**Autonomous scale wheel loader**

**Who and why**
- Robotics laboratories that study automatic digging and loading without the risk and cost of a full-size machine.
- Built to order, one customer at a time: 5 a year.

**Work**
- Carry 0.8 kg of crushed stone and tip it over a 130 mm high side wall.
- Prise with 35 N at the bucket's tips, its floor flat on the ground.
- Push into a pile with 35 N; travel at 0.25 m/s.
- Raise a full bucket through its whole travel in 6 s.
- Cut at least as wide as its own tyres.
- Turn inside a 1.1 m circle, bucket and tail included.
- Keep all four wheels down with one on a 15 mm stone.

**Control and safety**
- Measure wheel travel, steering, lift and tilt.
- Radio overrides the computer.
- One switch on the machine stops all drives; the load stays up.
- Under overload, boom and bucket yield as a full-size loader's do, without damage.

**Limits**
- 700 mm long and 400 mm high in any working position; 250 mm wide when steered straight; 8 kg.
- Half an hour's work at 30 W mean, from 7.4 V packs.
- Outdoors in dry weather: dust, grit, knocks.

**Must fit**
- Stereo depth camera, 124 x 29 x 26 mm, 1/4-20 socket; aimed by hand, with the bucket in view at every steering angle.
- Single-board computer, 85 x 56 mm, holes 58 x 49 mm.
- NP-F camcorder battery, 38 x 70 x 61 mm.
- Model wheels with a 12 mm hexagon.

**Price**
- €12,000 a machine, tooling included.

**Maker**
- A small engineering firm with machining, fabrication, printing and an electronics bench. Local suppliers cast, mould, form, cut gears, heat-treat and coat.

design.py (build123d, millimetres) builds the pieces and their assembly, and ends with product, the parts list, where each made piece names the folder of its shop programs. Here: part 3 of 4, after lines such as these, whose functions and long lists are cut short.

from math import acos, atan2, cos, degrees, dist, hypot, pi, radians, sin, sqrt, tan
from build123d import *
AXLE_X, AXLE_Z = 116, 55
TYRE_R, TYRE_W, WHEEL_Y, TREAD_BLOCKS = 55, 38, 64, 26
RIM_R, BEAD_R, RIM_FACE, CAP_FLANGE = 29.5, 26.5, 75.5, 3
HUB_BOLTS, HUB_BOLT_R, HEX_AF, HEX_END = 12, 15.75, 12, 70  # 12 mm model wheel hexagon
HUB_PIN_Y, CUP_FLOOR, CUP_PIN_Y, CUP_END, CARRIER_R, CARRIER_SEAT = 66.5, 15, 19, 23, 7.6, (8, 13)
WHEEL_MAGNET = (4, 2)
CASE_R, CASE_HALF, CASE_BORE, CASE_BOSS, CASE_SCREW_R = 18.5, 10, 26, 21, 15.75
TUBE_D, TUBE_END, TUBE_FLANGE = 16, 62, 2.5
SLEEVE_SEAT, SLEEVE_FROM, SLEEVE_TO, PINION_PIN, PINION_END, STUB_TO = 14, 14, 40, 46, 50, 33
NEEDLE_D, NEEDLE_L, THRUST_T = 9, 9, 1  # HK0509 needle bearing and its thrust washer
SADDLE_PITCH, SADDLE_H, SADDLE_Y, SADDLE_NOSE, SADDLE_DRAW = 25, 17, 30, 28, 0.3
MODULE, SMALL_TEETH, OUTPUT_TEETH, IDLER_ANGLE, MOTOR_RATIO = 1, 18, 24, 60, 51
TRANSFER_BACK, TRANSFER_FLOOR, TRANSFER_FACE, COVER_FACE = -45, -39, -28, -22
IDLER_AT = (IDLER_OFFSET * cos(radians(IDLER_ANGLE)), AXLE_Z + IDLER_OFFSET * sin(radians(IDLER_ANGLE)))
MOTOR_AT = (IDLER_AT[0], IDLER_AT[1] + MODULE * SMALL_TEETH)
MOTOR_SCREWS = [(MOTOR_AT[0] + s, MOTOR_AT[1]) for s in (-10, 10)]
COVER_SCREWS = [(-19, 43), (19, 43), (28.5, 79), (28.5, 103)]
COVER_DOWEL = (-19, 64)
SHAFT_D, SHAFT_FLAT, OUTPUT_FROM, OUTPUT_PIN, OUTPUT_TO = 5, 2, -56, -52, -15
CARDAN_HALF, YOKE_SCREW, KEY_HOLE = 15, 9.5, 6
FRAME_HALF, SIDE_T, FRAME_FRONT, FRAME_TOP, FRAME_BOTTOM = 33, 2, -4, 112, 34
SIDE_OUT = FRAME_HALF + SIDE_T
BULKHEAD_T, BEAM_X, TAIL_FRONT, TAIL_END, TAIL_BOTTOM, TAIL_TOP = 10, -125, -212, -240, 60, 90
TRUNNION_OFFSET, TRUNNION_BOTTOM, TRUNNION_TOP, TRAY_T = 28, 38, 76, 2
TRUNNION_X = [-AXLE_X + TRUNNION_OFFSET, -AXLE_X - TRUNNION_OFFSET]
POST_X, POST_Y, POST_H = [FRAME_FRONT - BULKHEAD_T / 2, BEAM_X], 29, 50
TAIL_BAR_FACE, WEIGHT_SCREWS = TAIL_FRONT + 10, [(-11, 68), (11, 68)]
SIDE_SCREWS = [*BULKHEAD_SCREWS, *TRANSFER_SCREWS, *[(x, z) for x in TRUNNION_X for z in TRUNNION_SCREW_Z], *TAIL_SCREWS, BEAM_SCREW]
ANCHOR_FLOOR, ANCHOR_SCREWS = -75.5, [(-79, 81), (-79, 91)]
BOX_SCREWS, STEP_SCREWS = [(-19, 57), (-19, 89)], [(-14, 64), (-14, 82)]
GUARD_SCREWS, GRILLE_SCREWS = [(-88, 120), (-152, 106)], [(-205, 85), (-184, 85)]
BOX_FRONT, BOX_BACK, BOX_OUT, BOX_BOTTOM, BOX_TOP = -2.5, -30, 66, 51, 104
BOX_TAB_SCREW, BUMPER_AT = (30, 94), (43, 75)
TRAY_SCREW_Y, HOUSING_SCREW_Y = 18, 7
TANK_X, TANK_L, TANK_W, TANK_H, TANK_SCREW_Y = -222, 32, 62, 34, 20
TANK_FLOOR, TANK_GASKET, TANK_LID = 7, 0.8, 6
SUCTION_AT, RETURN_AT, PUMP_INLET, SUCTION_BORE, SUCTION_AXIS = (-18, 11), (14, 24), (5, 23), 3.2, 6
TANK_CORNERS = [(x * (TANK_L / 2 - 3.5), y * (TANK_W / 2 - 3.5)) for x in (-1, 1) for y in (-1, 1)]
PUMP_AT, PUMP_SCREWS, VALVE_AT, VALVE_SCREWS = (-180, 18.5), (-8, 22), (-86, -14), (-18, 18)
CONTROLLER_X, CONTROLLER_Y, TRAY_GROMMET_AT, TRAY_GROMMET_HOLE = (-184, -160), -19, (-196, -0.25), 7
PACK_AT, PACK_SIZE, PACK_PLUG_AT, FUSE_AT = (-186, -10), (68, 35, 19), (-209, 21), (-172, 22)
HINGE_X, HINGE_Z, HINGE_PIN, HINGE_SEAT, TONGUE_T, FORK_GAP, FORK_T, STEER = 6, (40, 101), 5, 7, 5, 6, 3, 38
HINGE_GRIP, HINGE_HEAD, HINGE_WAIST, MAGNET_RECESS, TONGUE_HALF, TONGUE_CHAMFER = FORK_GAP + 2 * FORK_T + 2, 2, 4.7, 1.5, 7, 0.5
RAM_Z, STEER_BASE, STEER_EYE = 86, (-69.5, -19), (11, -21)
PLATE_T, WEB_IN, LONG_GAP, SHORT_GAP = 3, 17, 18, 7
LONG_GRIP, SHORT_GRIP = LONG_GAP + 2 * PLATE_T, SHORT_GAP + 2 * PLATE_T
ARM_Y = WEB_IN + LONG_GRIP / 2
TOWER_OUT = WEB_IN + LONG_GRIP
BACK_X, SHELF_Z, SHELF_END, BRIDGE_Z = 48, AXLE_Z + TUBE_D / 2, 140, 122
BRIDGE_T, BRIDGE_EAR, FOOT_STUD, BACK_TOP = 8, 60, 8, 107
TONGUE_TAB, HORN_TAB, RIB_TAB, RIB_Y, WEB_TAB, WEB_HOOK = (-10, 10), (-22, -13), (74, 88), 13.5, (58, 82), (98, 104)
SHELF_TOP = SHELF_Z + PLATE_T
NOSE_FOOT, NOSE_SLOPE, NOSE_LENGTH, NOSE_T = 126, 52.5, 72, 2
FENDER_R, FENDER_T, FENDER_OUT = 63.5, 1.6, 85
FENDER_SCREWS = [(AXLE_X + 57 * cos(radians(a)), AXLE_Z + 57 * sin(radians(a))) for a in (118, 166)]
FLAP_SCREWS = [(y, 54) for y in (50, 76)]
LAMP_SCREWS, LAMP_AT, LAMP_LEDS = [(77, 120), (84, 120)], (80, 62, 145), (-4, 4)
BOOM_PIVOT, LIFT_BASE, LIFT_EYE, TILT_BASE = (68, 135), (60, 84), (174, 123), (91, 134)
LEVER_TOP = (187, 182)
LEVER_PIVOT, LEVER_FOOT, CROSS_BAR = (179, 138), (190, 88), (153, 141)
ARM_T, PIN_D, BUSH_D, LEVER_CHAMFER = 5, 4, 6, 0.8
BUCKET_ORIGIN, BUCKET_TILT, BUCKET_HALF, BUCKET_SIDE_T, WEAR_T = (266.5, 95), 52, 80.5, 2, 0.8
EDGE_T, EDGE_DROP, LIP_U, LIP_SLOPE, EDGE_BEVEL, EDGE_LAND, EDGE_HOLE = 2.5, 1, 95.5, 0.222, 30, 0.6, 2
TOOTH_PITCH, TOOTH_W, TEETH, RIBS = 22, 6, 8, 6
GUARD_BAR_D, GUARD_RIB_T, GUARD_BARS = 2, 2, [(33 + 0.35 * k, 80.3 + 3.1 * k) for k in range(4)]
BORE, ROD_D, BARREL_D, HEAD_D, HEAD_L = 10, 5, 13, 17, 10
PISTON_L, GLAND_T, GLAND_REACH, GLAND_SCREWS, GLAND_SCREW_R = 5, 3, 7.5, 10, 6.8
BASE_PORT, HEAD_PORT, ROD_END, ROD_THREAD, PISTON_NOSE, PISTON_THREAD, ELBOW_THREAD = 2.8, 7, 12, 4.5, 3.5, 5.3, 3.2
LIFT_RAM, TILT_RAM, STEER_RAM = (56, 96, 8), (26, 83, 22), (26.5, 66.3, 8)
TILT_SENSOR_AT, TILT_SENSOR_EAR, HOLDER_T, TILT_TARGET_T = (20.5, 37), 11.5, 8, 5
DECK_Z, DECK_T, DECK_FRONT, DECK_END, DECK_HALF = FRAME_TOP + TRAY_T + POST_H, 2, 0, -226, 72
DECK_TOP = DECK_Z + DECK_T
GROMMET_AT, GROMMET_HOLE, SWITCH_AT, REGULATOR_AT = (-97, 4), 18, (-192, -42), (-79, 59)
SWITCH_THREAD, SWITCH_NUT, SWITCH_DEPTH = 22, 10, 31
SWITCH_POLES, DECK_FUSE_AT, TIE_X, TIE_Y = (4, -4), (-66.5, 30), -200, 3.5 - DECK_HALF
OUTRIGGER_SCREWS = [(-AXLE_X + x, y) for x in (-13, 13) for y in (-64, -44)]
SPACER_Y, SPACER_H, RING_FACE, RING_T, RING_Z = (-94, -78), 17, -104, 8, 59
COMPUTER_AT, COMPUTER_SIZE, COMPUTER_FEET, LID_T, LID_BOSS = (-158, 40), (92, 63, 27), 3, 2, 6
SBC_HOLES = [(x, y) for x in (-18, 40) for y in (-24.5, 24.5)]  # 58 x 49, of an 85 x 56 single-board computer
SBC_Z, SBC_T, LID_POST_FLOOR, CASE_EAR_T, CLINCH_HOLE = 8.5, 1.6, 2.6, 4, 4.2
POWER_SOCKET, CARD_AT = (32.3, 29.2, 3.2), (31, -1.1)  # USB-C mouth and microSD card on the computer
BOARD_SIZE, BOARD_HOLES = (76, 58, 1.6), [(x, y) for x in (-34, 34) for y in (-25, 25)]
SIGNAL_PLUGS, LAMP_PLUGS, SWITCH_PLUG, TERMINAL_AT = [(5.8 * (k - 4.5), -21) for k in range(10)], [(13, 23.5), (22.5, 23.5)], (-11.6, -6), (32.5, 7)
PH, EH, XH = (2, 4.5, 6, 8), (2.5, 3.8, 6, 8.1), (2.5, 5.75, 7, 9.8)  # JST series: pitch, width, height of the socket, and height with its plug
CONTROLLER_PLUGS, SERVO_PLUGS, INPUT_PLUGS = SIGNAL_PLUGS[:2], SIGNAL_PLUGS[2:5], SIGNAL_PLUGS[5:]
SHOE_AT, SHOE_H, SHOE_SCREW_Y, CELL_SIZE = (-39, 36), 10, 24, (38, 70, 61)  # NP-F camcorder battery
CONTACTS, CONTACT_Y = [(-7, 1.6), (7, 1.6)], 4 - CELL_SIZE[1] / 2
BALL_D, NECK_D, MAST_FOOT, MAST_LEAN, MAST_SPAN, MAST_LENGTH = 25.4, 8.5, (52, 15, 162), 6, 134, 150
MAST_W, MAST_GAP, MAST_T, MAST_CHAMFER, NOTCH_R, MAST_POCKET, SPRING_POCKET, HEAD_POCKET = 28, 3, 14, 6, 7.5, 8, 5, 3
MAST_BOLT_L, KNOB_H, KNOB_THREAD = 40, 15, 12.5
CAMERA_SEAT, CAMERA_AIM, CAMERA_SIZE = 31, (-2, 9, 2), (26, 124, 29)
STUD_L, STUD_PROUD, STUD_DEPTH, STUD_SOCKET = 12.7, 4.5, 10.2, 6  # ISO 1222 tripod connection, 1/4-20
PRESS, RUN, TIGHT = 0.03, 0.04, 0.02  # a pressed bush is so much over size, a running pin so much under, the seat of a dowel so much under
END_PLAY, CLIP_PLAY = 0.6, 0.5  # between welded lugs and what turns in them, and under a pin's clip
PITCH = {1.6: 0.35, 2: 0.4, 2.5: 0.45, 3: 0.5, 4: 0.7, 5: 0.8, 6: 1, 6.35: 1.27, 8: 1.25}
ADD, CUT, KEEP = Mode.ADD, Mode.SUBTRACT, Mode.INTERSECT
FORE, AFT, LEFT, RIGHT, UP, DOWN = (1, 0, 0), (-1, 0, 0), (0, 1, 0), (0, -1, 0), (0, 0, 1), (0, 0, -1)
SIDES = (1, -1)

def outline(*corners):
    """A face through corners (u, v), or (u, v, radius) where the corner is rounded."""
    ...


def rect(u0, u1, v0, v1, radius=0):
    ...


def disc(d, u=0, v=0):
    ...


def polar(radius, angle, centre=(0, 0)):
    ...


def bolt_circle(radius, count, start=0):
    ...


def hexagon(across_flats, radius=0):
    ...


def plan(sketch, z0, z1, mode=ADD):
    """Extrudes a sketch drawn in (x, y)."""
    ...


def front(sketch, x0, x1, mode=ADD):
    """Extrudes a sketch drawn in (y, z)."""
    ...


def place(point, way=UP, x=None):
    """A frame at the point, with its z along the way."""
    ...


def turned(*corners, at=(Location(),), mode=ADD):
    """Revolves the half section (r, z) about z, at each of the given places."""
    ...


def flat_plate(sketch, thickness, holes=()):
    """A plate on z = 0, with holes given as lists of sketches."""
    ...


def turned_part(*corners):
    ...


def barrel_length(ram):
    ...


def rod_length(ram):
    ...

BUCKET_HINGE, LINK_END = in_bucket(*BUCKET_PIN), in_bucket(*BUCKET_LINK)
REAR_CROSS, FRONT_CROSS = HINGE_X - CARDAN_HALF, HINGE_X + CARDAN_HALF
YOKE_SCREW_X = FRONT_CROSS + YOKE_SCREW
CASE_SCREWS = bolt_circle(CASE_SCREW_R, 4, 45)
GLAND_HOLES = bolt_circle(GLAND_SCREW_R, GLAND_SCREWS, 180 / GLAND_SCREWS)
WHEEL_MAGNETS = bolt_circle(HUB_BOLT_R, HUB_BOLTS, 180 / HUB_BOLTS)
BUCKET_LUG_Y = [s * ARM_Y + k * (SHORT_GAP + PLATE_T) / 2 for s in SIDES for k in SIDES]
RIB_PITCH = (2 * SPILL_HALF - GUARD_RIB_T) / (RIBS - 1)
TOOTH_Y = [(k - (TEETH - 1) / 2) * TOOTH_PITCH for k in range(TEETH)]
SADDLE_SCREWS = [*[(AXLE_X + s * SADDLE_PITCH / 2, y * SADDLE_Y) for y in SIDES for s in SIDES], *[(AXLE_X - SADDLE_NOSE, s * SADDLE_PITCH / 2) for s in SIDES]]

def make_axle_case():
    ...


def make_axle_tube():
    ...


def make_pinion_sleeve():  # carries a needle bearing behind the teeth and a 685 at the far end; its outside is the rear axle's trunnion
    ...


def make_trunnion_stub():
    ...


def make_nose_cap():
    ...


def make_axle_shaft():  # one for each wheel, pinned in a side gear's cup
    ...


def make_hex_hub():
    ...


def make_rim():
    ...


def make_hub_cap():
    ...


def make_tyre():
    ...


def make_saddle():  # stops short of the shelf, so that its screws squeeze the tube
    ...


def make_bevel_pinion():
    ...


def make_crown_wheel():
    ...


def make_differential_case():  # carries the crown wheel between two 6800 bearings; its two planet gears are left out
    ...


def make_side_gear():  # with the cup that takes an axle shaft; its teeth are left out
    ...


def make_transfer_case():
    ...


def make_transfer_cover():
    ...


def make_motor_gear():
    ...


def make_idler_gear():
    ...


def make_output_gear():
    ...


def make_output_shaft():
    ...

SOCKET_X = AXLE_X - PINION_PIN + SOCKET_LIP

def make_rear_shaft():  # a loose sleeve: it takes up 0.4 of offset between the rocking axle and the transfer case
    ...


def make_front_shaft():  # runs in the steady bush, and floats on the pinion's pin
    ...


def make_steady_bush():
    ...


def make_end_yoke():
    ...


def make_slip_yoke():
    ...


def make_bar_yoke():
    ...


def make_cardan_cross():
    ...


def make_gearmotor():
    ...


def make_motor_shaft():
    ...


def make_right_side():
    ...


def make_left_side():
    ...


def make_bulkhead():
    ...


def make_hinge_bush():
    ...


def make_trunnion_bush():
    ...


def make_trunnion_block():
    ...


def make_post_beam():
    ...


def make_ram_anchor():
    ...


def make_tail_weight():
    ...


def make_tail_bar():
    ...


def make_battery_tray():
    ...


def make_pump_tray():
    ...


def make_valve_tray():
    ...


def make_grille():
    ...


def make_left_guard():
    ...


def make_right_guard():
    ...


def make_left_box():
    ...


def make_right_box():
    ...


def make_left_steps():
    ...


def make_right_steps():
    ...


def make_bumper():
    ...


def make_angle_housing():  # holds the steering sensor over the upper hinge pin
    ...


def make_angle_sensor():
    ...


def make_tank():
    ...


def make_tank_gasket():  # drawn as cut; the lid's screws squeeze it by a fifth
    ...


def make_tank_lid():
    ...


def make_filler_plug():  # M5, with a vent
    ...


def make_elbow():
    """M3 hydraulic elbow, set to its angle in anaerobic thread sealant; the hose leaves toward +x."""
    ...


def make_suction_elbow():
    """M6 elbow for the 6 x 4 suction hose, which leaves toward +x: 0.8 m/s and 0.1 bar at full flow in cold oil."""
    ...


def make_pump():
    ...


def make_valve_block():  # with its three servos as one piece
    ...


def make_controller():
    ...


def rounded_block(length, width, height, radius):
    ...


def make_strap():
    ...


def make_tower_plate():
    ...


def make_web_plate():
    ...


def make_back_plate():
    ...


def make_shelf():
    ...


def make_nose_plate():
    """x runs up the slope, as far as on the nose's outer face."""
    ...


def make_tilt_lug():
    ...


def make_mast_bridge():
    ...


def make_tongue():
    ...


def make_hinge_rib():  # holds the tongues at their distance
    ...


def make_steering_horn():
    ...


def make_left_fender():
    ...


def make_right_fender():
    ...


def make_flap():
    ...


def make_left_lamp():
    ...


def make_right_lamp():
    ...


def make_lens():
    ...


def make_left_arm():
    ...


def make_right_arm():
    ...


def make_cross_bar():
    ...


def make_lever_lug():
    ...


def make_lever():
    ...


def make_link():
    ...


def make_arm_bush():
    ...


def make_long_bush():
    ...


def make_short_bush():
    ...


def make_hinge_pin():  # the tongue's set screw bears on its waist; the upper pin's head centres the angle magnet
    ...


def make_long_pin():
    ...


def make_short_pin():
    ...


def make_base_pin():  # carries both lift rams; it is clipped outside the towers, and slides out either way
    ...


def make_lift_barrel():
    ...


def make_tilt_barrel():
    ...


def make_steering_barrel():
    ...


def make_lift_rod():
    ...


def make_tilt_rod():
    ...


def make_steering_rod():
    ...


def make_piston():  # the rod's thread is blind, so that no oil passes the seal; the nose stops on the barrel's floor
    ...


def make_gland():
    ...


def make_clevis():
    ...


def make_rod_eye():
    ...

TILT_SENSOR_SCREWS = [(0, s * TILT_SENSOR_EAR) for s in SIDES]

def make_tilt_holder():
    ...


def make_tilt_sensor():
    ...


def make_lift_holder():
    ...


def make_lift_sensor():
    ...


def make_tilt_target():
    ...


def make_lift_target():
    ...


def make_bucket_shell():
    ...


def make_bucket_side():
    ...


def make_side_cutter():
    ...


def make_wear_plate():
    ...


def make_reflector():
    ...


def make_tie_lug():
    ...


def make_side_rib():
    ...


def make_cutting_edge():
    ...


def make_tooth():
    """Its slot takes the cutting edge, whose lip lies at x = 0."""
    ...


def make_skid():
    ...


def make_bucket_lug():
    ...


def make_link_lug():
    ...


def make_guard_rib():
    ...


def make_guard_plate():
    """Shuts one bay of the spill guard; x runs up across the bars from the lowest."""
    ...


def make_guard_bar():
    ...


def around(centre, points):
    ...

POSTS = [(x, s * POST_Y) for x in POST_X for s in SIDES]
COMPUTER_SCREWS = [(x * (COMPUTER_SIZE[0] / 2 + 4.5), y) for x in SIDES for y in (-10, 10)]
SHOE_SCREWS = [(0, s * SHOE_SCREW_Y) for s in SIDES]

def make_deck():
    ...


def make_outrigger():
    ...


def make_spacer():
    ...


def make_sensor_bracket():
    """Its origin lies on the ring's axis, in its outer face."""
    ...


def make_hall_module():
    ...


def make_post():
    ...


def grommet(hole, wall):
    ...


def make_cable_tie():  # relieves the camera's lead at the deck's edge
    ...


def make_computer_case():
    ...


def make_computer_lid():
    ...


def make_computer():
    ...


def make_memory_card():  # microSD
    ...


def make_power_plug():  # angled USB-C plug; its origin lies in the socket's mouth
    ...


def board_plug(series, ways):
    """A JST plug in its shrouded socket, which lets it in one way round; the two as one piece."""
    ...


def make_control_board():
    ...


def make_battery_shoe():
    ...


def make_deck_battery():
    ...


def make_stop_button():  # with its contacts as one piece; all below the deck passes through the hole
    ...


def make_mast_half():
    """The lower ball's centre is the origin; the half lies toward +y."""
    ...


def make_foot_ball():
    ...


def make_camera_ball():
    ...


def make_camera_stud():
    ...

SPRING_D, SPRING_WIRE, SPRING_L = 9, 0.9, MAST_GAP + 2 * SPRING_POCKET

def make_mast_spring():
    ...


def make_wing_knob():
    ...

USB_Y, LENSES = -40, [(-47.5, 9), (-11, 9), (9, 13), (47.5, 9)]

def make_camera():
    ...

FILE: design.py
def make_camera_face():
    depth, half, r = CAMERA_SIZE[0] / 2, CAMERA_SIZE[1] / 2, CAMERA_SIZE[2] / 2
    with BuildPart() as part:
        front(rect(2.8 - half, half - 2.8, 2.8, 2 * r - 2.8, r - 2.8), depth - 2.5, depth)
        for y, d in LENSES:
            turned((0, 0.6), (2, 1), (2.4, 1.6), (d / 2, 1), (d / 2 + 1.5, 0), (0, 0), at=[place((depth, y, r), AFT)], mode=CUT)
    return part.part


def make_usb_plug():
    with BuildPart() as part:
        plan(rect(-1.3, 1.3, -4.2, 4.2, 1.2), -2, 6.5)
        plan(rect(-3.3, 3.3, -6, 6, 1.5), -24, -2)
        plan(disc(5.8), -31, -24)
    return part.part


# Standard parts


def screw(d, length, head):
    """ISO 4762, ISO 7380 or ISO 4026, with its socket."""
    shank = [(0, -length), (0.38 * d, -length), (d / 2, 0.12 * d - length), (d / 2, 0)]
    wide = {1.6: 3, 2: 3.8, 2.5: 4.5, 3: 5.5, 4: 7}[d] / 2
    top, shape = {"cap": (d, [(wide, 0), (wide, 0.9 * d), (wide - 0.1 * d, d)]), "button": (0.55 * d, [(0.95 * d, 0), (0.95 * d, 0.3), (0.8 * d, 0.36 * d), (0.4 * d, 0.55 * d)]), "none": (0, [])}[head]
    with BuildPart() as part:
        turned(*shank, *shape, (0, top))
        plan(hexagon(d * {"cap": 0.8, "button": 0.66, "none": 0.5}[head]), top - 0.45 * d, top, CUT)
    return part.part


def tapping_screw(length):
    with BuildPart() as part:
        turned((0, -length), (0.2, -length), (1.1, 1.76 - length), (1.1, 0), (2.1, 0), (2.1, 1.05), (1.4, 1.83), (0, 1.83))
        plan([rect(-1.1, 1.1, -0.25, 0.25), rect(-0.25, 0.25, -1.1, 1.1)], 0.9, 1.83, CUT)
    return part.part


def nut(d, across_flats, height, collar=0):
    with BuildPart() as part:
        plan(hexagon(across_flats), 0, height)
        if collar:
            turned((0, height), (0.47 * across_flats, height), (0.4 * across_flats, height + collar), (0, height + collar))
        plan(disc(d), 0, height + collar, CUT)
    return part.part


def make_mast_bolt():
    with BuildPart() as part:
        turned((0, -MAST_BOLT_L), (2.4, -MAST_BOLT_L), (3, 0.6 - MAST_BOLT_L), (3, 0), (5.8, 0), (5.8, 3.4), (5, 4), (0, 4))
        plan(hexagon(10), -MAST_BOLT_L, 4, KEEP)
    return part.part


def ring(bore, outside, height):
    return turned_part((bore / 2, 0), (outside / 2, 0), (outside / 2, height), (bore / 2, height))


def dowel(d, length):
    return turned_part((0, 0), (0.4 * d, 0), (d / 2, d / 10), (d / 2, length - d / 10), (0.4 * d, length), (0, length))


def o_ring(bore):
    return turned_part(*disc(1, bore / 2 + 0.5, 0))


def make_clinch_nut():
    return turned_part((1.5, -0.9), (CLINCH_HOLE / 2, -0.9), (CLINCH_HOLE / 2, 0), (3.15, 0), (3.15, 1.5), (1.5, 1.5))


def make_clip():
    return flat_plate(disc(7), 0.6, [disc(3.2), outline((0, -1.35), (1.2, -1.35), (4, -2.2), (4, 2.2), (1.2, 1.35), (0, 1.35))])


def make_led():
    with BuildPart() as part:
        turned((0, 0), (1.9, 0), (1.9, 1), (1.5, 1), (1.5, 5.15, 1.45), (0, 5.15))
        plan([rect(s * 1.25 - 0.25, s * 1.25 + 0.25, -0.25, 0.25) for s in SIDES], -4, 0)
    return part.part


# Where things stand


def xz(point, y=0):
    return (point[0], y, point[1])


def along_x(x, y=0, z=AXLE_Z):
    """z looks forward and y up."""
    return place((x, y, z), FORE, LEFT)


def on_sides(points, y):
    """Frames that look outward from (x, z) points on the left, then on the right."""
    return [place(xz(p, s * y), (0, s, 0)) for s in SIDES for p in points]


def on_top(points, z, way=UP):
    return [place((*p, z), way) for p in points]


def across(point, y, grip, way):
    """A frame on one face of a stack of that grip about y, looking through it."""
    return place(xz(point, y - way * grip / 2), (0, way, 0), DOWN)


def ram_frame(base, eye, pin):
    along = (Vector(eye) - Vector(base)).normalized()
    return place(base, along, Vector(pin).cross(along)), dist(base, eye)


AXLES = [Pos(AXLE_X, 0, AXLE_Z), Pos(-AXLE_X, 0, AXLE_Z) * Rot(0, 0, 180)]
NOSES = [axle * place((0, 0, 0), AFT, RIGHT) for axle in AXLES]
TAILS = [axle * place((0, 0, 0), FORE) for axle in AXLES]
HUBS = [axle * place((0, 0, 0), (0, s, 0), FORE) for axle in AXLES for s in SIDES]  # front left, front right, rear right, rear left
BUCKET = Pos(xz(BUCKET_ORIGIN)) * Rot(0, -BUCKET_TILT, 0)
RAM_NAMES, RAM_SIZES = ["left lift", "right lift", "tilt", "steering"], [LIFT_RAM, LIFT_RAM, TILT_RAM, STEER_RAM]
RAM_AT, RAM_L = zip(*[ram_frame(xz(LIFT_BASE, s * ARM_Y), xz(LIFT_EYE, s * ARM_Y), RIGHT) for s in SIDES], ram_frame(xz(TILT_BASE), xz(LEVER_TOP), RIGHT), ram_frame((*STEER_BASE, RAM_Z), (*STEER_EYE, RAM_Z), DOWN))
HEADS = [at * Pos(0, 0, barrel_length(ram)) for at, ram in zip(RAM_AT, RAM_SIZES)]
EYES = [at * Pos(0, 0, length) for at, length in zip(RAM_AT, RAM_L)]
RODS = [eye * Pos(0, 0, -ROD_END - rod_length(ram)) for eye, ram in zip(EYES, RAM_SIZES)]
BARB_WAYS = [(UP, DOWN), (UP, DOWN), (DOWN, DOWN), (RIGHT, RIGHT)]
ELBOWS = [frame for at, head, ram, ways in zip(RAM_AT, HEADS, RAM_SIZES, BARB_WAYS)
          for frame in (at * place((BARREL_D / 2, 0, ram[2] - BASE_PORT), FORE, ways[0]), head * place((HEAD_D / 2, 0, -HEAD_PORT), FORE, ways[1]))]
TANK = Pos(TANK_X, 0, TAIL_TOP)
TANK_TOP = TANK * Pos(0, 0, TANK_H + TANK_GASKET + TANK_LID)
RETURN_ELBOW = TANK * place((TANK_L / 2, *RETURN_AT), FORE, UP)
PUMP, VALVE = Pos(*PUMP_AT, TRUNNION_TOP + TRAY_T), Pos(*VALVE_AT, FRAME_TOP + TRAY_T)
SUCTION_ELBOWS = [TANK * place((TANK_L / 2, *SUCTION_AT), FORE, LEFT), PUMP * place((-14, *PUMP_INLET), AFT, RIGHT)]
COMPUTER = Pos(*COMPUTER_AT, DECK_TOP)
POWER_PLUG = COMPUTER * Pos(0, 0, SBC_Z) * Pos(POWER_SOCKET)
LID = COMPUTER * Pos(0, 0, COMPUTER_SIZE[2])
BOARD = LID * Pos(0, 0, LID_T + LID_BOSS)
MAST = Pos(MAST_FOOT) * Rot(0, -MAST_LEAN, 0)
CAMERA_BALL = Pos((MAST * Pos(0, 0, MAST_SPAN)).position) * Rot(*CAMERA_AIM)
CAMERA = CAMERA_BALL * Pos(0, 0, CAMERA_SEAT)
CLAMP = MAST * place((0, 0, MAST_SPAN / 2), LEFT, UP)
CLAMP_FACE = MAST_GAP / 2 + MAST_T
TILT_HOLDER, LIFT_HOLDER = RAM_AT[2] * Pos(0, 0, TILT_SENSOR_AT[1]), HEADS[1] * Pos(0, 0, -7)
TILT_SENSOR = TILT_HOLDER * Pos(TILT_SENSOR_AT[0], 0, HOLDER_T)
GUARD = BUCKET * place(xz(GUARD_BARS[0]), x=Vector(xz(GUARD_BARS[1])) - Vector(xz(GUARD_BARS[0])), way=(GUARD_BARS[0][1] - GUARD_BARS[1][1], 0, GUARD_BARS[1][0] - GUARD_BARS[0][0]))
HALL = place((-AXLE_X + 15, RING_FACE + RING_T, AXLE_Z), LEFT, xz(polar(1, 63)))

LONG_PINS = [*[across(BOOM_PIVOT, s * ARM_Y, LONG_GRIP, -s) for s in SIDES], across(TILT_BASE, 0, LONG_GRIP, 1), across(LEVER_PIVOT, 0, LONG_GRIP, 1),
             place((*STEER_BASE, RAM_Z + LONG_GRIP / 2), DOWN, AFT)]
SHORT_PINS = [*[across(p, s * ARM_Y, SHORT_GRIP, -s) for p in (LIFT_EYE, BUCKET_HINGE) for s in SIDES], *[across(p, 0, SHORT_GRIP, 1) for p in (LEVER_TOP, LEVER_FOOT, LINK_END)],
              place((*STEER_EYE, RAM_Z + SHORT_GRIP / 2), DOWN, LEFT)]
HINGE_PINS = [place((HINGE_X, 0, z - s * HINGE_GRIP / 2), (0, 0, s), LEFT) for z, s in zip(HINGE_Z, SIDES)]
HINGE_SCREWS = [place((HINGE_X, HINGE_WAIST / 2 + 3, z), LEFT) for z in HINGE_Z]
BASE_PIN_ENDS = [place(xz(LIFT_BASE), (0, s, 0), DOWN) for s in SIDES]
CLIPS = [pin * Pos(0, 0, grip + CLIP_PLAY + 0.02) for pins, grip in ((LONG_PINS, LONG_GRIP), (SHORT_PINS, SHORT_GRIP), (HINGE_PINS, HINGE_GRIP), (BASE_PIN_ENDS, TOWER_OUT)) for pin in pins]
BEARINGS_685 = [*[nose * Pos(0, 0, SLEEVE_TO - 5) for nose in NOSES], along_x(TRANSFER_FLOOR - 5), along_x(TRANSFER_FACE)]
BEARINGS_686 = [hub * Pos(0, 0, TUBE_END - 5) for hub in HUBS]
BEARINGS_6800 = [hub * Pos(0, 0, CARRIER_SEAT[0]) for hub in HUBS]
DRIVE_PINS = [frame * place((-5, 0, z), FORE) for frames, z in ((HUBS, CUP_PIN_Y), (NOSES, PINION_PIN), ([along_x(0)], OUTPUT_PIN)) for frame in frames]
SET_SCREWS = [place((x, 0, AXLE_Z - SHAFT_FLAT - 3), DOWN) for x in (TRANSFER_FLOOR + 3, REAR_CROSS - YOKE_SCREW, YOKE_SCREW_X)]
TRAY_SCREWS = [*on_top([(TRUNNION_X[1], s * TRAY_SCREW_Y) for s in SIDES], TRUNNION_BOTTOM - TRAY_T, DOWN), *on_top([(x, s * TRAY_SCREW_Y) for x in (TRUNNION_X[1], TAIL_FRONT + 5) for s in SIDES], TRUNNION_TOP + TRAY_T)]
UNIT_SCREWS = [*[PUMP * place((x, 0, -TRAY_T), DOWN) for x in PUMP_SCREWS], *[VALVE * place((x, 0, -TRAY_T), DOWN) for x in VALVE_SCREWS]]
TRIM_SCREWS = [*on_sides(GUARD_SCREWS, SIDE_OUT + 1.6), *[place((BOX_FRONT, s * BOX_TAB_SCREW[0], BOX_TAB_SCREW[1]), FORE) for s in SIDES],
               *on_sides(FENDER_SCREWS, TOWER_OUT + FENDER_T), *on_sides(LAMP_SCREWS, TOWER_OUT + 1.6)]

TAPPING_SCREWS = [*on_sides(STEP_SCREWS, BOX_OUT + 1.6), *[place((BOX_FRONT + 1.6, s * BUMPER_AT[0], BUMPER_AT[1]), FORE) for s in SIDES],
                  *[BOARD * p for p in on_top(BOARD_HOLES, BOARD_SIZE[2])]]
FLAP_X = AXLE_X - FENDER_R + FENDER_T
FLAP_Y = (FLAP_SCREWS[0][0] + FLAP_SCREWS[1][0]) / 2

if __name__ == "__main__":
    m16x6, m2x4, m2x6, m3x12, m3x20 = screw(1.6, 6, "cap"), screw(2, 4, "cap"), screw(2, 6, "cap"), screw(3, 12, "cap"), screw(3, 20, "cap")
    m3x6, m3x8, m3x25, set_screw = *(screw(3, length, "button") for length in (6, 8, 25)), screw(3, 3, "none")

    def copies(piece, places):
        return [where * piece for where in places]

    def pair(piece, y, frame=Location()):
        return copies(piece, [frame * Pos(0, s * y, 0) for s in SIDES])

    assembly = Compound(children=[
        make_bulkhead(),  # Bulkhead-1
        Pos(0, FRAME_HALF + SIDE_T / 2, 0) * make_left_side(),  # Left side plate-1
        Pos(0, -FRAME_HALF - SIDE_T / 2, 0) * make_right_side(),  # Right side plate-1
        *copies(make_trunnion_block(), [Pos(x, 0, 0) for x in TRUNNION_X]),  # Trunnion block
        *copies(make_trunnion_bush(), [place((x - s * 5, 0, AXLE_Z), (s, 0, 0)) for x, s in zip(TRUNNION_X, SIDES)]),  # Trunnion bush
        *copies(make_hinge_bush(), [place((HINGE_X, 0, z + s * (FORK_GAP / 2 + FORK_T)), (0, 0, -s)) for z in HINGE_Z for s in SIDES]),  # Hinge bush
        Pos(BEAM_X, 0, 0) * make_post_beam(),  # Post beam-1
        make_ram_anchor(),  # Ram anchor-1
        make_tail_weight(),  # Tail weight-1
        make_tail_bar(),  # Tail bar-1
        *copies(screw(4, 16, "cap"), [along_x(TAIL_BAR_FACE, *p) for p in WEIGHT_SCREWS]),  # Weight screw
        *copies(m3x8, on_sides(SIDE_SCREWS, SIDE_OUT) + on_sides(ANCHOR_SCREWS, SIDE_OUT)[2:]),  # Frame screw
        Pos(0, 0, TRUNNION_BOTTOM - TRAY_T) * make_battery_tray(),  # Battery tray-1
        Pos(0, 0, TRUNNION_TOP) * make_pump_tray(),  # Pump tray-1
        Pos(0, 0, FRAME_TOP) * make_valve_tray(),  # Valve tray-1
        *copies(m3x8, TRAY_SCREWS),  # Tray screw
        *pair(make_grille(), SIDE_OUT + 0.5),  # Grille
        make_left_guard(),  # Left wheel guard-1
        make_right_guard(),  # Right wheel guard-1
        make_left_box(),  # Left side box-1
        make_right_box(),  # Right side box-1
        *copies(m2x4, on_sides(BOX_SCREWS, SIDE_OUT + 2)),  # Box screw
        make_left_steps(),  # Left steps-1
        make_right_steps(),  # Right steps-1
        *copies(make_bumper(), [place((BOX_FRONT, s * BUMPER_AT[0], BUMPER_AT[1]), FORE, UP) for s in SIDES]),  # Bumper
        *copies(m2x4, TRIM_SCREWS),  # Trim screw
        *copies(screw(2, 3, "cap"), on_sides(GRILLE_SCREWS, SIDE_OUT + 1)),  # Grille screw
        *copies(tapping_screw(6.5), TAPPING_SCREWS),  # Tapping screw
        make_angle_housing(),  # Angle sensor housing-1
        Pos(HINGE_X, 0, FRAME_TOP + TRAY_T + 1) * make_angle_sensor(),  # Steering angle encoder-1
        *copies(screw(3, 12, "button"), on_top([(POST_X[0], s * HOUSING_SCREW_Y) for s in SIDES], FRAME_TOP + TRAY_T + 4)),  # Housing screw

        make_transfer_case(),  # Transfer case-1
        make_transfer_cover(),  # Transfer cover-1
        *copies(m3x12, [along_x(COVER_FACE, *p) for p in COVER_SCREWS]),  # Cover screw
        *copies(dowel(4, 20), [along_x(COVER_FACE - 21, *p) for p in (IDLER_AT, COVER_DOWEL)]),  # Case dowel
        along_x(TRANSFER_BACK, *MOTOR_AT) * make_gearmotor(),  # Gearmotor-1
        along_x(TRANSFER_BACK, *MOTOR_AT) * make_motor_shaft(),  # Gearmotor shaft-1
        *copies(screw(2.5, 10, "cap"), [along_x(TRANSFER_FLOOR, *p) for p in MOTOR_SCREWS]),  # Motor screw
        along_x(TRANSFER_FLOOR + 0.05, *MOTOR_AT) * make_motor_gear(),  # Motor gear-1
        along_x(TRANSFER_FLOOR + 0.05, *IDLER_AT) * Rot(0, 0, 180 / SMALL_TEETH) * make_idler_gear(),  # Idler gear-1
        along_x(TRANSFER_FLOOR + 0.05) * make_output_gear(),  # Output gear-1
        along_x(OUTPUT_FROM) * make_output_shaft(),  # Output shaft-1
        along_x(-SOCKET_X) * make_rear_shaft(),  # Rear propeller shaft-1
        place((SOCKET_X, 0, AXLE_Z), AFT, RIGHT) * make_front_shaft(),  # Front propeller shaft-1
        along_x(BACK_X) * make_steady_bush(),  # Steady bush-1
        *copies(make_end_yoke(), [place((REAR_CROSS, 0, AXLE_Z), AFT, RIGHT), along_x(FRONT_CROSS)]),  # End yoke
        *copies(make_cardan_cross(), [along_x(REAR_CROSS), along_x(FRONT_CROSS)]),  # Cardan cross
        place((REAR_CROSS, 0, AXLE_Z), FORE, UP) * make_slip_yoke(),  # Slip yoke-1
        place((FRONT_CROSS, 0, AXLE_Z), AFT, UP) * make_bar_yoke(),  # Bar yoke-1
        *copies(set_screw, [*SET_SCREWS, place((TRANSFER_FLOOR + 3, MOTOR_AT[0], MOTOR_AT[1] + SHAFT_FLAT + 3)), *HINGE_SCREWS]),  # Set screw

        *copies(make_axle_case(), AXLES),  # Axle case
        *copies(make_axle_tube(), HUBS),  # Axle tube
        *copies(m2x6, [hub * Pos(*p, CASE_HALF + TUBE_FLANGE) for hub in HUBS for p in CASE_SCREWS]),  # Axle screw
        *copies(make_pinion_sleeve(), NOSES),  # Pinion sleeve
        TAILS[0] * make_nose_cap(),  # Nose cap-1
        TAILS[1] * make_trunnion_stub(),  # Trunnion stub-1
        *copies(make_bevel_pinion(), NOSES),  # Bevel pinion
        *copies(make_crown_wheel(), HUBS[::2]),  # Crown wheel
        *copies(make_differential_case(), HUBS[::2]),  # Differential case
        *copies(make_side_gear(), HUBS[::2]),  # Crown side gear
        *copies(make_side_gear(), HUBS[1::2]),  # Far side gear
        *copies(make_axle_shaft(), HUBS),  # Axle shaft
        *copies(dowel(2, 10), DRIVE_PINS),  # Drive pin
        *copies(ring(10, 12.9, 5), BEARINGS_6800),  # Differential bearing inner
        *copies(ring(13.3, 19, 5), BEARINGS_6800),  # Differential bearing outer
        *copies(ring(SHAFT_D + PRESS, NEEDLE_D, NEEDLE_L), [nose * Pos(0, 0, SLEEVE_FROM) for nose in NOSES]),  # Needle bearing
        *copies(ring(SHAFT_D + 0.1, 12, THRUST_T), [nose * Pos(0, 0, SLEEVE_FROM - THRUST_T) for nose in NOSES]),  # Thrust washer
        *copies(ring(5, 6.9, 5), BEARINGS_685),  # Pinion bearing inner
        *copies(ring(7.3, 11, 5), BEARINGS_685),  # Pinion bearing outer
        *copies(ring(6, 8.2, 5), BEARINGS_686),  # Wheel bearing inner
        *copies(ring(8.6, 13, 5), BEARINGS_686),  # Wheel bearing outer
        *copies(make_hex_hub(), HUBS),  # Hex hub
        *copies(dowel(2, 10), [hub * place((-5, 0, HUB_PIN_Y), FORE) for hub in HUBS]),  # Hub pin
        *copies(make_rim(), HUBS),  # Rim
        *copies(make_tyre(), [hub * Pos(0, 0, WHEEL_Y) for hub in HUBS]),  # Tyre
        *copies(nut(4, 7, 3.2, 1.8), [hub * Pos(0, 0, RIM_FACE - 1.5) for hub in HUBS]),  # Wheel nut
        *copies(make_hub_cap(), HUBS),  # Hub cap
        *copies(m16x6, [hub * Pos(*p, RIM_FACE + CAP_FLANGE) for hub in HUBS for p in bolt_circle(HUB_BOLT_R, HUB_BOLTS)]),  # Hub bolt
        *copies(dowel(*WHEEL_MAGNET), [HUBS[2] * Pos(*p, RIM_FACE + 0.1) for p in WHEEL_MAGNETS]),  # Wheel magnet
        *copies(make_saddle(), [*[Pos(AXLE_X, s * SADDLE_Y, AXLE_Z) for s in SIDES], Pos(AXLE_X - SADDLE_NOSE, 0, AXLE_Z) * Rot(0, 0, 90)]),  # Saddle
        *copies(m3x20, on_top(SADDLE_SCREWS, SHELF_Z - SADDLE_H, DOWN)),  # Saddle screw

        TANK * make_tank(),  # Oil tank-1
        TANK * Pos(0, 0, TANK_H) * make_tank_gasket(),  # Tank gasket-1
        TANK * Pos(0, 0, TANK_H + TANK_GASKET) * make_tank_lid(),  # Tank lid-1
        TANK_TOP * make_filler_plug(),  # Filler plug-1
        *copies(screw(2, 10, "cap"), [TANK_TOP * Pos(*p, 0) for p in TANK_CORNERS]),  # Lid screw
        *copies(m3x20, on_top([(TANK_X, s * TANK_SCREW_Y) for s in SIDES], TAIL_TOP - 16, DOWN)),  # Tank screw
        PUMP * make_pump(),  # Pump-1
        *copies(make_suction_elbow(), SUCTION_ELBOWS),  # Suction elbow
        VALVE * make_valve_block(),  # Valve block-1
        *copies(m3x6, UNIT_SCREWS),  # Unit screw
        *copies(make_controller(), on_top([(x, CONTROLLER_Y) for x in CONTROLLER_X], TRUNNION_TOP + TRAY_T)),  # Motor controller
        Pos(*TRAY_GROMMET_AT, TRUNNION_TOP) * grommet(TRAY_GROMMET_HOLE, 1),  # Tray grommet-1
        Pos(*PACK_AT, TRUNNION_BOTTOM) * rounded_block(*PACK_SIZE, 3),  # Drive battery-1
        Pos(*PACK_AT, TRUNNION_BOTTOM) * make_strap(),  # Battery strap-1
        Pos(*FUSE_AT, TRUNNION_BOTTOM) * rounded_block(28, 14, 16, 2),  # Fuse holder-1
        Pos(*PACK_PLUG_AT, TRUNNION_BOTTOM) * rounded_block(20, 10.2, 5.2, 1),  # Battery plug-1
        Pos(-42, 8, FRAME_TOP + TRAY_T) * rounded_block(26, 22, 10, 2),  # Receiver-1

        *pair(make_tower_plate(), TOWER_OUT - PLATE_T / 2),  # Tower plate
        *pair(make_web_plate(), WEB_IN + PLATE_T / 2),  # Web plate
        Pos(BACK_X, 0, 0) * make_back_plate(),  # Back plate-1
        Pos(0, 0, SHELF_Z) * make_shelf(),  # Shelf-1
        Pos(NOSE_FOOT, 0, SHELF_TOP) * Rot(0, NOSE_SLOPE - 180, 0) * make_nose_plate(),  # Nose plate-1
        *pair(make_tilt_lug(), (LONG_GAP + PLATE_T) / 2),  # Tilt lug
        Pos(0, 0, BRIDGE_Z) * make_mast_bridge(),  # Mast bridge-1
        *copies(make_tongue(), [Pos(0, 0, z - TONGUE_T / 2) for z in HINGE_Z]),  # Tongue
        Pos(0, RIB_Y, 0) * make_hinge_rib(),  # Hinge rib-1
        Pos(0, 0, RAM_Z - ARM_T / 2) * make_steering_horn(),  # Steering horn-1
        *copies(make_hinge_pin(), HINGE_PINS),  # Hinge pin
        HINGE_PINS[1] * Pos(0, 0, MAGNET_RECESS - HINGE_HEAD - 2) * dowel(4, 2),  # Angle magnet-1
        make_left_fender(),  # Left fender-1
        make_right_fender(),  # Right fender-1
        *copies(make_flap(), [along_x(FLAP_X, s * FLAP_Y, FLAP_SCREWS[0][1]) for s in SIDES]),  # Mud flap
        *copies(m2x6, [place((AXLE_X - FENDER_R, s * y, z), AFT) for s in SIDES for y, z in FLAP_SCREWS]),  # Flap screw
        *copies(nut(2, 4, 1.6), [along_x(FLAP_X + 1.5, s * y, z) for s in SIDES for y, z in FLAP_SCREWS]),  # Flap nut
        make_left_lamp(),  # Left lamp-1
        make_right_lamp(),  # Right lamp-1
        *copies(make_lens(), [along_x(LAMP_AT[0] - 3, s * (LAMP_AT[1] + k), LAMP_AT[2]) for s in SIDES for k in LAMP_LEDS]),  # Lamp lens
        *copies(make_led(), [along_x(LAMP_AT[0] - 8.5, s * (LAMP_AT[1] + k), LAMP_AT[2]) for s in SIDES for k in LAMP_LEDS]),  # Lamp LED

        Pos(0, ARM_Y, 0) * make_left_arm(),  # Left lift arm-1
        Pos(0, -ARM_Y, 0) * make_right_arm(),  # Right lift arm-1
        place(xz(CROSS_BAR), LEFT, FORE) * make_cross_bar(),  # Cross bar-1
        *pair(make_lever_lug(), (LONG_GAP + PLATE_T) / 2),  # Lever lug
        make_lever(),  # Tilt lever-1
        place(xz(LEVER_FOOT, -ARM_T / 2), LEFT, Vector(xz(LINK_END)) - Vector(xz(LEVER_FOOT))) * make_link(),  # Tilt link-1
        *copies(make_arm_bush(), [across(BOOM_PIVOT, s * ARM_Y, ARM_T, -s) for s in SIDES]),  # Arm bush
        *copies(make_long_bush(), [*[at * place((0, -BARREL_D / 2, 0), LEFT) for at in RAM_AT], across(LEVER_PIVOT, 0, SHORT_GRIP, 1)]),  # Long bush
        *copies(make_short_bush(), [*[across(p, s * ARM_Y, ARM_T, -s) for p in (LIFT_EYE, BUCKET_HINGE) for s in SIDES], *[across(p, 0, ARM_T, 1) for p in (LEVER_FOOT, LINK_END)], place((*STEER_EYE, RAM_Z - ARM_T / 2))]),  # Short bush
        *copies(make_long_pin(), LONG_PINS),  # Long pin
        *copies(make_short_pin(), SHORT_PINS),  # Short pin
        BASE_PIN_ENDS[0] * make_base_pin(),  # Lift base pin-1
        *copies(make_clip(), CLIPS),  # E-clip

        *copies(make_lift_barrel(), RAM_AT[:2]),  # Lift cylinder barrel
        RAM_AT[2] * make_tilt_barrel(),  # Tilt cylinder barrel-1
        RAM_AT[3] * make_steering_barrel(),  # Steering cylinder barrel-1
        *copies(make_lift_rod(), RODS[:2]),  # Lift piston rod
        RODS[2] * make_tilt_rod(),  # Tilt piston rod-1
        RODS[3] * make_steering_rod(),  # Steering piston rod-1
        *copies(make_piston(), [at * Pos(0, 0, -PISTON_L) for at in RODS]),  # Piston
        *copies(make_gland(), HEADS),  # Gland
        *copies(m16x6, [head * Pos(*p, GLAND_T) for head in HEADS for p in GLAND_HOLES]),  # Gland screw
        *copies(o_ring(8), [at * Pos(0, 0, -PISTON_L / 2) for at in RODS]),  # Piston seal
        *copies(o_ring(8), [head * Pos(0, 0, -2.2) for head in HEADS]),  # Gland seal
        *copies(o_ring(ROD_D), [head * Pos(0, 0, 1) for head in HEADS]),  # Rod seal
        *copies(make_clevis(), [EYES[0], EYES[1], EYES[3]]),  # Clevis
        EYES[2] * make_rod_eye(),  # Rod eye-1
        *copies(make_elbow(), [*ELBOWS, RETURN_ELBOW]),  # Hose elbow
        TILT_HOLDER * make_tilt_holder(),  # Tilt sensor holder-1
        TILT_SENSOR * make_tilt_sensor(),  # Tilt position sensor-1
        *copies(tapping_screw(6.5), [TILT_SENSOR * p for p in on_top(TILT_SENSOR_SCREWS, 1.5)]),  # Sensor screw
        EYES[2] * Pos(0, 0, -ROD_END - TILT_TARGET_T) * make_tilt_target(),  # Tilt target-1
        LIFT_HOLDER * make_lift_holder(),  # Lift sensor holder-1
        LIFT_HOLDER * Pos(-5.3, 12, 6) * make_lift_sensor(),  # Lift position sensor-1
        EYES[1] * Pos(0, 0, -ROD_END - 2) * make_lift_target(),  # Lift target-1

        BUCKET * make_bucket_shell(),  # Bucket shell-1
        *pair(make_bucket_side(), BUCKET_HALF + BUCKET_SIDE_T / 2, BUCKET),  # Bucket side
        *pair(make_side_cutter(), BUCKET_HALF + BUCKET_SIDE_T + WEAR_T / 2, BUCKET),  # Side cutter
        *pair(make_wear_plate(), BUCKET_HALF + BUCKET_SIDE_T + WEAR_T / 2, BUCKET),  # Wear plate
        *pair(make_reflector(), BUCKET_HALF + BUCKET_SIDE_T + WEAR_T + 0.5, BUCKET * Pos(28, 0, 19.3) * Rot(0, -11, 0)),  # Reflector
        *pair(make_tie_lug(), BUCKET_HALF + BUCKET_SIDE_T + 0.75, BUCKET * Pos(7.5, 0, 54) * Rot(0, -9, 0)),  # Tie lug
        *pair(make_side_rib(), BUCKET_HALF + BUCKET_SIDE_T + WEAR_T + 0.75, BUCKET * Pos(27, 0, 14) * Rot(0, -11, 0)),  # Side rib
        BUCKET * Pos(0, 0, -EDGE_DROP) * make_cutting_edge(),  # Cutting edge-1
        *copies(make_tooth(), [BUCKET * Pos(LIP_U - LIP_SLOPE * (abs(y) - TOOTH_W / 2), y, -EDGE_DROP) for y in TOOTH_Y]),  # Bucket tooth
        *pair(make_skid(), ARM_Y, BUCKET),  # Skid
        *copies(make_bucket_lug(), [BUCKET * Pos(0, y, 0) for y in BUCKET_LUG_Y]),  # Bucket lug
        *pair(make_link_lug(), (SHORT_GAP + PLATE_T) / 2, BUCKET),  # Link lug
        *copies(make_guard_rib(), [BUCKET * Pos(0, RIB_PITCH * (k - (RIBS - 1) / 2), 0) for k in range(RIBS)]),  # Guard rib
        *copies(make_guard_bar(), [BUCKET * place(xz(p), LEFT) for p in GUARD_BARS]),  # Guard bar
        *copies(make_guard_plate(), [GUARD * Pos(0, RIB_PITCH * (k + 1 - RIBS / 2), GUARD_BAR_D / 2) for k in range(RIBS - 1)]),  # Guard plate

        *copies(make_post(), on_top(POSTS, FRAME_TOP + TRAY_T)),  # Deck post
        Pos(0, 0, DECK_Z) * make_deck(),  # Deck-1
        *copies(m3x8, [*on_top(POSTS, DECK_TOP), *on_top(OUTRIGGER_SCREWS, DECK_TOP + DECK_T), *on_top(around(SHOE_AT, SHOE_SCREWS), DECK_Z, DOWN), *on_top(around(COMPUTER_AT, COMPUTER_SCREWS), DECK_TOP + CASE_EAR_T)]),  # Deck screw
        *copies(make_clinch_nut(), on_top(around(COMPUTER_AT, COMPUTER_SCREWS), DECK_Z, DOWN)),  # Clinch nut
        *copies(nut(3, 5.5, 2.4, 1.6), on_top(OUTRIGGER_SCREWS, DECK_Z, DOWN)),  # Deck nut
        Pos(0, 0, DECK_TOP) * make_outrigger(),  # Outrigger-1
        *copies(make_spacer(), [Pos(-AXLE_X, y, DECK_TOP - SPACER_H) for y in SPACER_Y]),  # Bracket spacer
        Pos(-AXLE_X, RING_FACE, RING_Z) * make_sensor_bracket(),  # Sensor bracket-1
        *copies(turned_part((1.5, -4), (2, -4), (2, 0), (1.5, 0)), [Pos(-AXLE_X, y, DECK_TOP - SPACER_H) for y in SPACER_Y]),  # Bracket insert
        *copies(m3x25, on_top([(-AXLE_X, y) for y in SPACER_Y], DECK_TOP + DECK_T)),  # Bracket screw
        HALL * make_hall_module(),  # Wheel encoder-1
        Pos(*GROMMET_AT, DECK_Z) * grommet(GROMMET_HOLE, 2),  # Grommet-1
        Pos(TIE_X, 0, DECK_Z) * make_cable_tie(),  # Cable tie-1
        Pos(*SWITCH_AT, DECK_TOP) * make_stop_button(),  # Main switch-1
        Pos(*SWITCH_AT, DECK_Z - SWITCH_NUT) * nut(SWITCH_THREAD, 27, SWITCH_NUT),  # Switch nut-1
        Pos(*REGULATOR_AT, DECK_TOP) * rounded_block(40, 26, 12, 2),  # Regulator-1
        Pos(*DECK_FUSE_AT, DECK_TOP) * rounded_block(14, 28, 16, 2),  # Deck fuse holder-1
        COMPUTER * make_computer_case(),  # Computer case-1
        COMPUTER * Pos(0, 0, SBC_Z) * make_computer(),  # Computer-1
        COMPUTER * Pos(CARD_AT[0], 0, SBC_Z + CARD_AT[1]) * make_memory_card(),  # Memory card-1
        POWER_PLUG * make_power_plug(),  # Power plug-1
        LID * make_computer_lid(),  # Computer lid-1
        *copies(tapping_screw(9.5), [COMPUTER * p for p in on_top(SBC_HOLES, SBC_Z + SBC_T + LID_POST_FLOOR)]),  # Computer screw
        BOARD * make_control_board(),  # Control board-1
        *copies(board_plug(EH, 2), [BOARD * Pos(*p, BOARD_SIZE[2]) for p in CONTROLLER_PLUGS]),  # Two-way EH plug
        *copies(board_plug(EH, 3), [BOARD * Pos(*p, BOARD_SIZE[2]) for p in SERVO_PLUGS]),  # Three-way EH plug
        *copies(board_plug(PH, 3), [BOARD * Pos(*p, BOARD_SIZE[2]) for p in INPUT_PLUGS]),  # Three-way plug
        *copies(board_plug(PH, 2), [BOARD * Pos(*p, BOARD_SIZE[2]) * Rot(0, 0, 90) for p in LAMP_PLUGS]),  # Two-way plug
        BOARD * Pos(*SWITCH_PLUG, BOARD_SIZE[2]) * Rot(0, 0, 90) * board_plug(XH, 2),  # Two-way XH plug-1
        Pos(*SHOE_AT, DECK_TOP) * make_battery_shoe(),  # Battery shoe-1

        *copies(dowel(2, 3), [Pos(*SHOE_AT, DECK_TOP + SHOE_H) * place(xz(p, CONTACT_Y), RIGHT) for p in CONTACTS]),  # Contact pin
        Pos(*SHOE_AT, DECK_TOP + SHOE_H) * make_deck_battery(),  # Deck battery-1

        place(MAST_FOOT, DOWN) * make_foot_ball(),  # Foot ball-1
        *copies(make_mast_half(), [MAST, MAST * Rot(0, 0, 180)]),  # Mast clamp half
        CLAMP * Pos(0, 0, -SPRING_L / 2) * make_mast_spring(),  # Mast spring-1
        CLAMP * place((0, 0, HEAD_POCKET - CLAMP_FACE), DOWN, LEFT) * make_mast_bolt(),  # Mast bolt-1
        CLAMP * Pos(0, 0, CLAMP_FACE) * ring(6.4, 12, 1.6),  # Knob washer-1
        CLAMP * Pos(0, 0, CLAMP_FACE + 1.6) * make_wing_knob(),  # Wing knob-1
        CAMERA_BALL * make_camera_ball(),  # Camera ball-1
        CAMERA * Pos(0, 0, STUD_PROUD) * make_camera_stud(),  # Camera stud-1
        CAMERA * make_camera(),  # Depth camera-1
        CAMERA * make_camera_face(),  # Camera window-1
        CAMERA * Pos(0, USB_Y, 0) * make_usb_plug(),  # USB plug-1
    ])
    assembly.location = Rot(0, 0, -90)  # the machine faces -y

    # The product's lists take the machine's own coordinates through these helpers.

    def shop(p):
        return [round(p[1], 4), round(-p[0], 4), round(p[2], 4)]

    def spot(frame, *p):
        return tuple((frame * Pos(*p)).position)

    def aim(frame, way=UP):
        return tuple(Vector(spot(frame, *way)) - frame.position)

    def n(name, *numbers):
        return [f"{name}-{k}" for k in numbers]

    def run(name, first, last):
        return n(name, *range(first, last + 1))

    def ones(*names):
        return [f"{name}-1" for name in names]

    def back(way):
        return tuple(-v for v in way)

    def joint(name, kind, on, moves, at, axis, **more):
        return {"name": name, "type": kind, "on": on, "moves": moves, "at": shop(at), "axis": shop(axis), **more}

    def loop(first, second, at, axis):
        return {"between": [first, second], "at": shop(at), "axis": shop(axis)}

    def put(names, way=None, travel=20, **more):
        return {"put": [names] if isinstance(names, str) else names, **({"from": shop(way), "travel": travel} if way else {}), **more}

    def group(name, *steps):
        return {"group": name, "steps": list(steps)}

    def joined(kind, first, others):
        return [[other, first, kind] for other in others]

    def made(name, material, finish, **more):
        return {name: {"folder": name.lower().replace(" ", "_"), "material": material, "finish": finish, **more}}

    def all_made(material, finish, *names):
        return {key: value for name in names for key, value in made(name, material, finish).items()}

    def unit(name, finish, material, grams, *threads):
        return {"bought": name, "finish": finish, "material": material, "grams": grams, **({"threads": list(threads)} if threads else {})}

    def thread(male, d, start, end, pitch=None):
        return {"male": male, "d": d, "pitch": pitch or PITCH[d], "from": list(start), "to": list(end)}

    def rod_threads(ram):
        return [thread(True, 3, (0, 0, -1), (0, 0, -ROD_THREAD)), thread(True, 3, (0, 0, rod_length(ram) + 1), (0, 0, rod_length(ram) + ROD_THREAD))]

    def cable(d, finish, *points):
        """Points are (body, place), or (body, place, direction) where the direction is fixed."""
        places = [Vector(p[1]) for p in points]
        ways = [Vector(p[2]) if len(p) > 2 else (places[min(k + 1, len(places) - 1)] - places[k]).normalized() + (places[k] - places[max(k - 1, 0)]).normalized() if 0 < k < len(places) - 1
                else places[1] - places[0] if k == 0 else places[k] - places[k - 1] for k, p in enumerate(points)]
        return {"d": d, "finish": finish, "through": [[p[0], shop(p[1]), shop(tuple(way.normalized()))] for p, way in zip(points, ways)]}

    def on(body, *places):
        return [(body, p) for p in places]

    STEEL, ALUMINIUM, SHEET, BRASS, BRONZE, STAINLESS, FREE_CUTTING = "mild steel S235", "aluminium 6061-T6", "aluminium 5052-H32", "brass C360", "phosphor bronze", "stainless steel 303", "free-cutting steel 11SMnPb30"
    OCHRE, BLACK, DARK, BLACK_PLASTIC, WHITE_PLASTIC = "#b98a2e paint", "#1b1b1d paint", "#2b2b2c paint", "#1c1c1f plastic", "#eef0f4 plastic"
    ANODISED = "#1e1e21 anodised aluminium"
    BEVEL_SET, CARDAN, GEARMOTOR = "bevel gearbox set with differential, module 0.8, 12:30, hardened", "telescopic propeller shaft with two universal joints, 5 mm bores", f"DC gear motor 28 mm, brushed with suppression capacitors, 7.4 V 20 W, {MOTOR_RATIO}:1, 0.8 N m, 175 rpm"
    SHOE = "NP-F battery plate with slide latch and two contact pins"
    VALVES = "three-section rotary hydraulic valve for 3 MPa, with 5 V servos and a load-holding counterbalance cartridge on each work port that relieves at 3.5 MPa"
    D455, CLAMP_ARM = "stereo depth camera with inertial sensor, 124 x 29 x 26, USB-C 5 V 3.5 W", "double socket arm, 150 long, for 1 inch balls"

    pieces = {
        **all_made(STEEL, OCHRE, "Left side plate", "Right side plate", "Tail weight", "Tower plate", "Web plate", "Back plate", "Shelf", "Nose plate", "Tilt lug", "Tongue", "Steering horn",
                   "Hinge rib", "Left lift arm", "Right lift arm", "Cross bar", "Lever lug", "Tilt link"),
        **all_made(STEEL, DARK, "Bucket shell", "Bucket side", "Side cutter", "Wear plate", "Tie lug", "Cutting edge", "Bucket tooth", "Skid", "Bucket lug", "Link lug",
                   "Side rib", "Guard rib", "Guard bar", "Guard plate"),
        **all_made(ALUMINIUM, OCHRE, "Bulkhead", "Rim", "Hub cap", "Tilt lever"),
        **all_made(ALUMINIUM, ANODISED, "Trunnion block", "Post beam", "Tail bar", "Ram anchor", "Transfer case", "Transfer cover", "Axle case", "Axle tube", "Nose cap", "Saddle", "Oil tank"),
        **all_made(SHEET, ANODISED, "Battery tray", "Pump tray", "Valve tray", "Grille"),
        **all_made(SHEET, "#d5dde8 paint", "Deck", "Outrigger"),
        **all_made(BRONZE, "bronze", "Trunnion bush", "Hinge bush", "Arm bush", "Long bush", "Short bush", "Steady bush"),
        **all_made(STAINLESS, "stainless steel", "Long pin", "Short pin", "Lift base pin", "Hinge pin", "Axle shaft", "Output shaft", "Pinion sleeve", "Trunnion stub", "Hex hub"),
        **all_made(FREE_CUTTING, "zinc steel", "Rear propeller shaft", "Front propeller shaft"),
        **all_made("steel C45", "blackened steel", "Motor gear", "Output gear"),
        **made("Idler gear", BRONZE, "bronze"),
        **all_made(BRASS, BLACK, "Lift cylinder barrel", "Tilt cylinder barrel", "Steering cylinder barrel", "Gland"),
        **made("Lift piston rod", STAINLESS, "polished stainless steel", threads=rod_threads(LIFT_RAM)),
        **made("Tilt piston rod", STAINLESS, "polished stainless steel", threads=rod_threads(TILT_RAM)),
        **made("Steering piston rod", STAINLESS, "polished stainless steel", threads=rod_threads(STEER_RAM)),
        **made("Piston", ALUMINIUM, "aluminium", threads=[thread(False, 3, (0, 0, PISTON_L), (0, 0, PISTON_L - PISTON_THREAD))]),
        **made("Clevis", BRASS, BLACK, threads=[thread(False, 3, (0, 0, -ROD_END), (0, 0, ROD_THREAD - ROD_END))]),
        **made("Rod eye", BRASS, "nickel", threads=[thread(False, 3, (0, 0, -ROD_END), (0, 0, 5.2 - ROD_END))]),
        **made("Tank lid", ALUMINIUM, ANODISED, threads=[thread(False, 5, (0, 0, TANK_LID), (0, 0, 0))]),
        **made("Filler plug", ALUMINIUM, "aluminium", threads=[thread(True, 5, (0, 0, -1.3), (0, 0, -6.5))]),
        **made("Mast bridge", STEEL, OCHRE, threads=[thread(False, 6, (*MAST_FOOT[:2], BRIDGE_T), (*MAST_FOOT[:2], 0))]),
        **made("Tank gasket", "rubber NBR", "black rubber"),
        **made("Mud flap", "rubber NBR", "black rubber"),
        **made("Lamp lens", "acrylic", "clear"),
        **made("Reflector", "acrylic", "#d8323c plastic"),
        **all_made("PA12", OCHRE, "Left wheel guard", "Right wheel guard", "Left side box", "Right side box", "Left fender", "Right fender"),
        **all_made("PA12", BLACK_PLASTIC, "Left steps", "Right steps", "Bumper", "Left lamp", "Right lamp", "Angle sensor housing", "Computer case", "Computer lid"),
        **all_made("PETG", BLACK_PLASTIC, "Bracket spacer", "Tilt sensor holder", "Lift sensor holder"),
        **all_made("PETG", WHITE_PLASTIC, "Sensor bracket", "Lift target"),
        **made("Tilt target", "PETG", "#b9c0d8 plastic"),
        **made("Control board", "FR4", "green"),
        **{name: {"bought": size, "finish": "blackened steel"} for name, size in {
            "Hub bolt": "ISO4762 M1.6x6", "Gland screw": "ISO4762 M1.6x6", "Trim screw": "ISO4762 M2x4", "Grille screw": "ISO4762 M2x3", "Axle screw": "ISO4762 M2x6", "Lid screw": "ISO4762 M2x10", "Motor screw": "ISO4762 M2.5x10",
            "Cover screw": "ISO4762 M3x12", "Saddle screw": "ISO4762 M3x20", "Tank screw": "ISO4762 M3x20", "Weight screw": "ISO4762 M4x16", "Box screw": "ISO4762 M2x4", "Unit screw": "ISO7380 M3x6",
            "Frame screw": "ISO7380 M3x8", "Tray screw": "ISO7380 M3x8", "Housing screw": "ISO7380 M3x12", "Set screw": "ISO4026 M3x3", "Tapping screw": "TAPPING 2.2x6.5", "Computer screw": "TAPPING 2.2x9.5"}.items()},
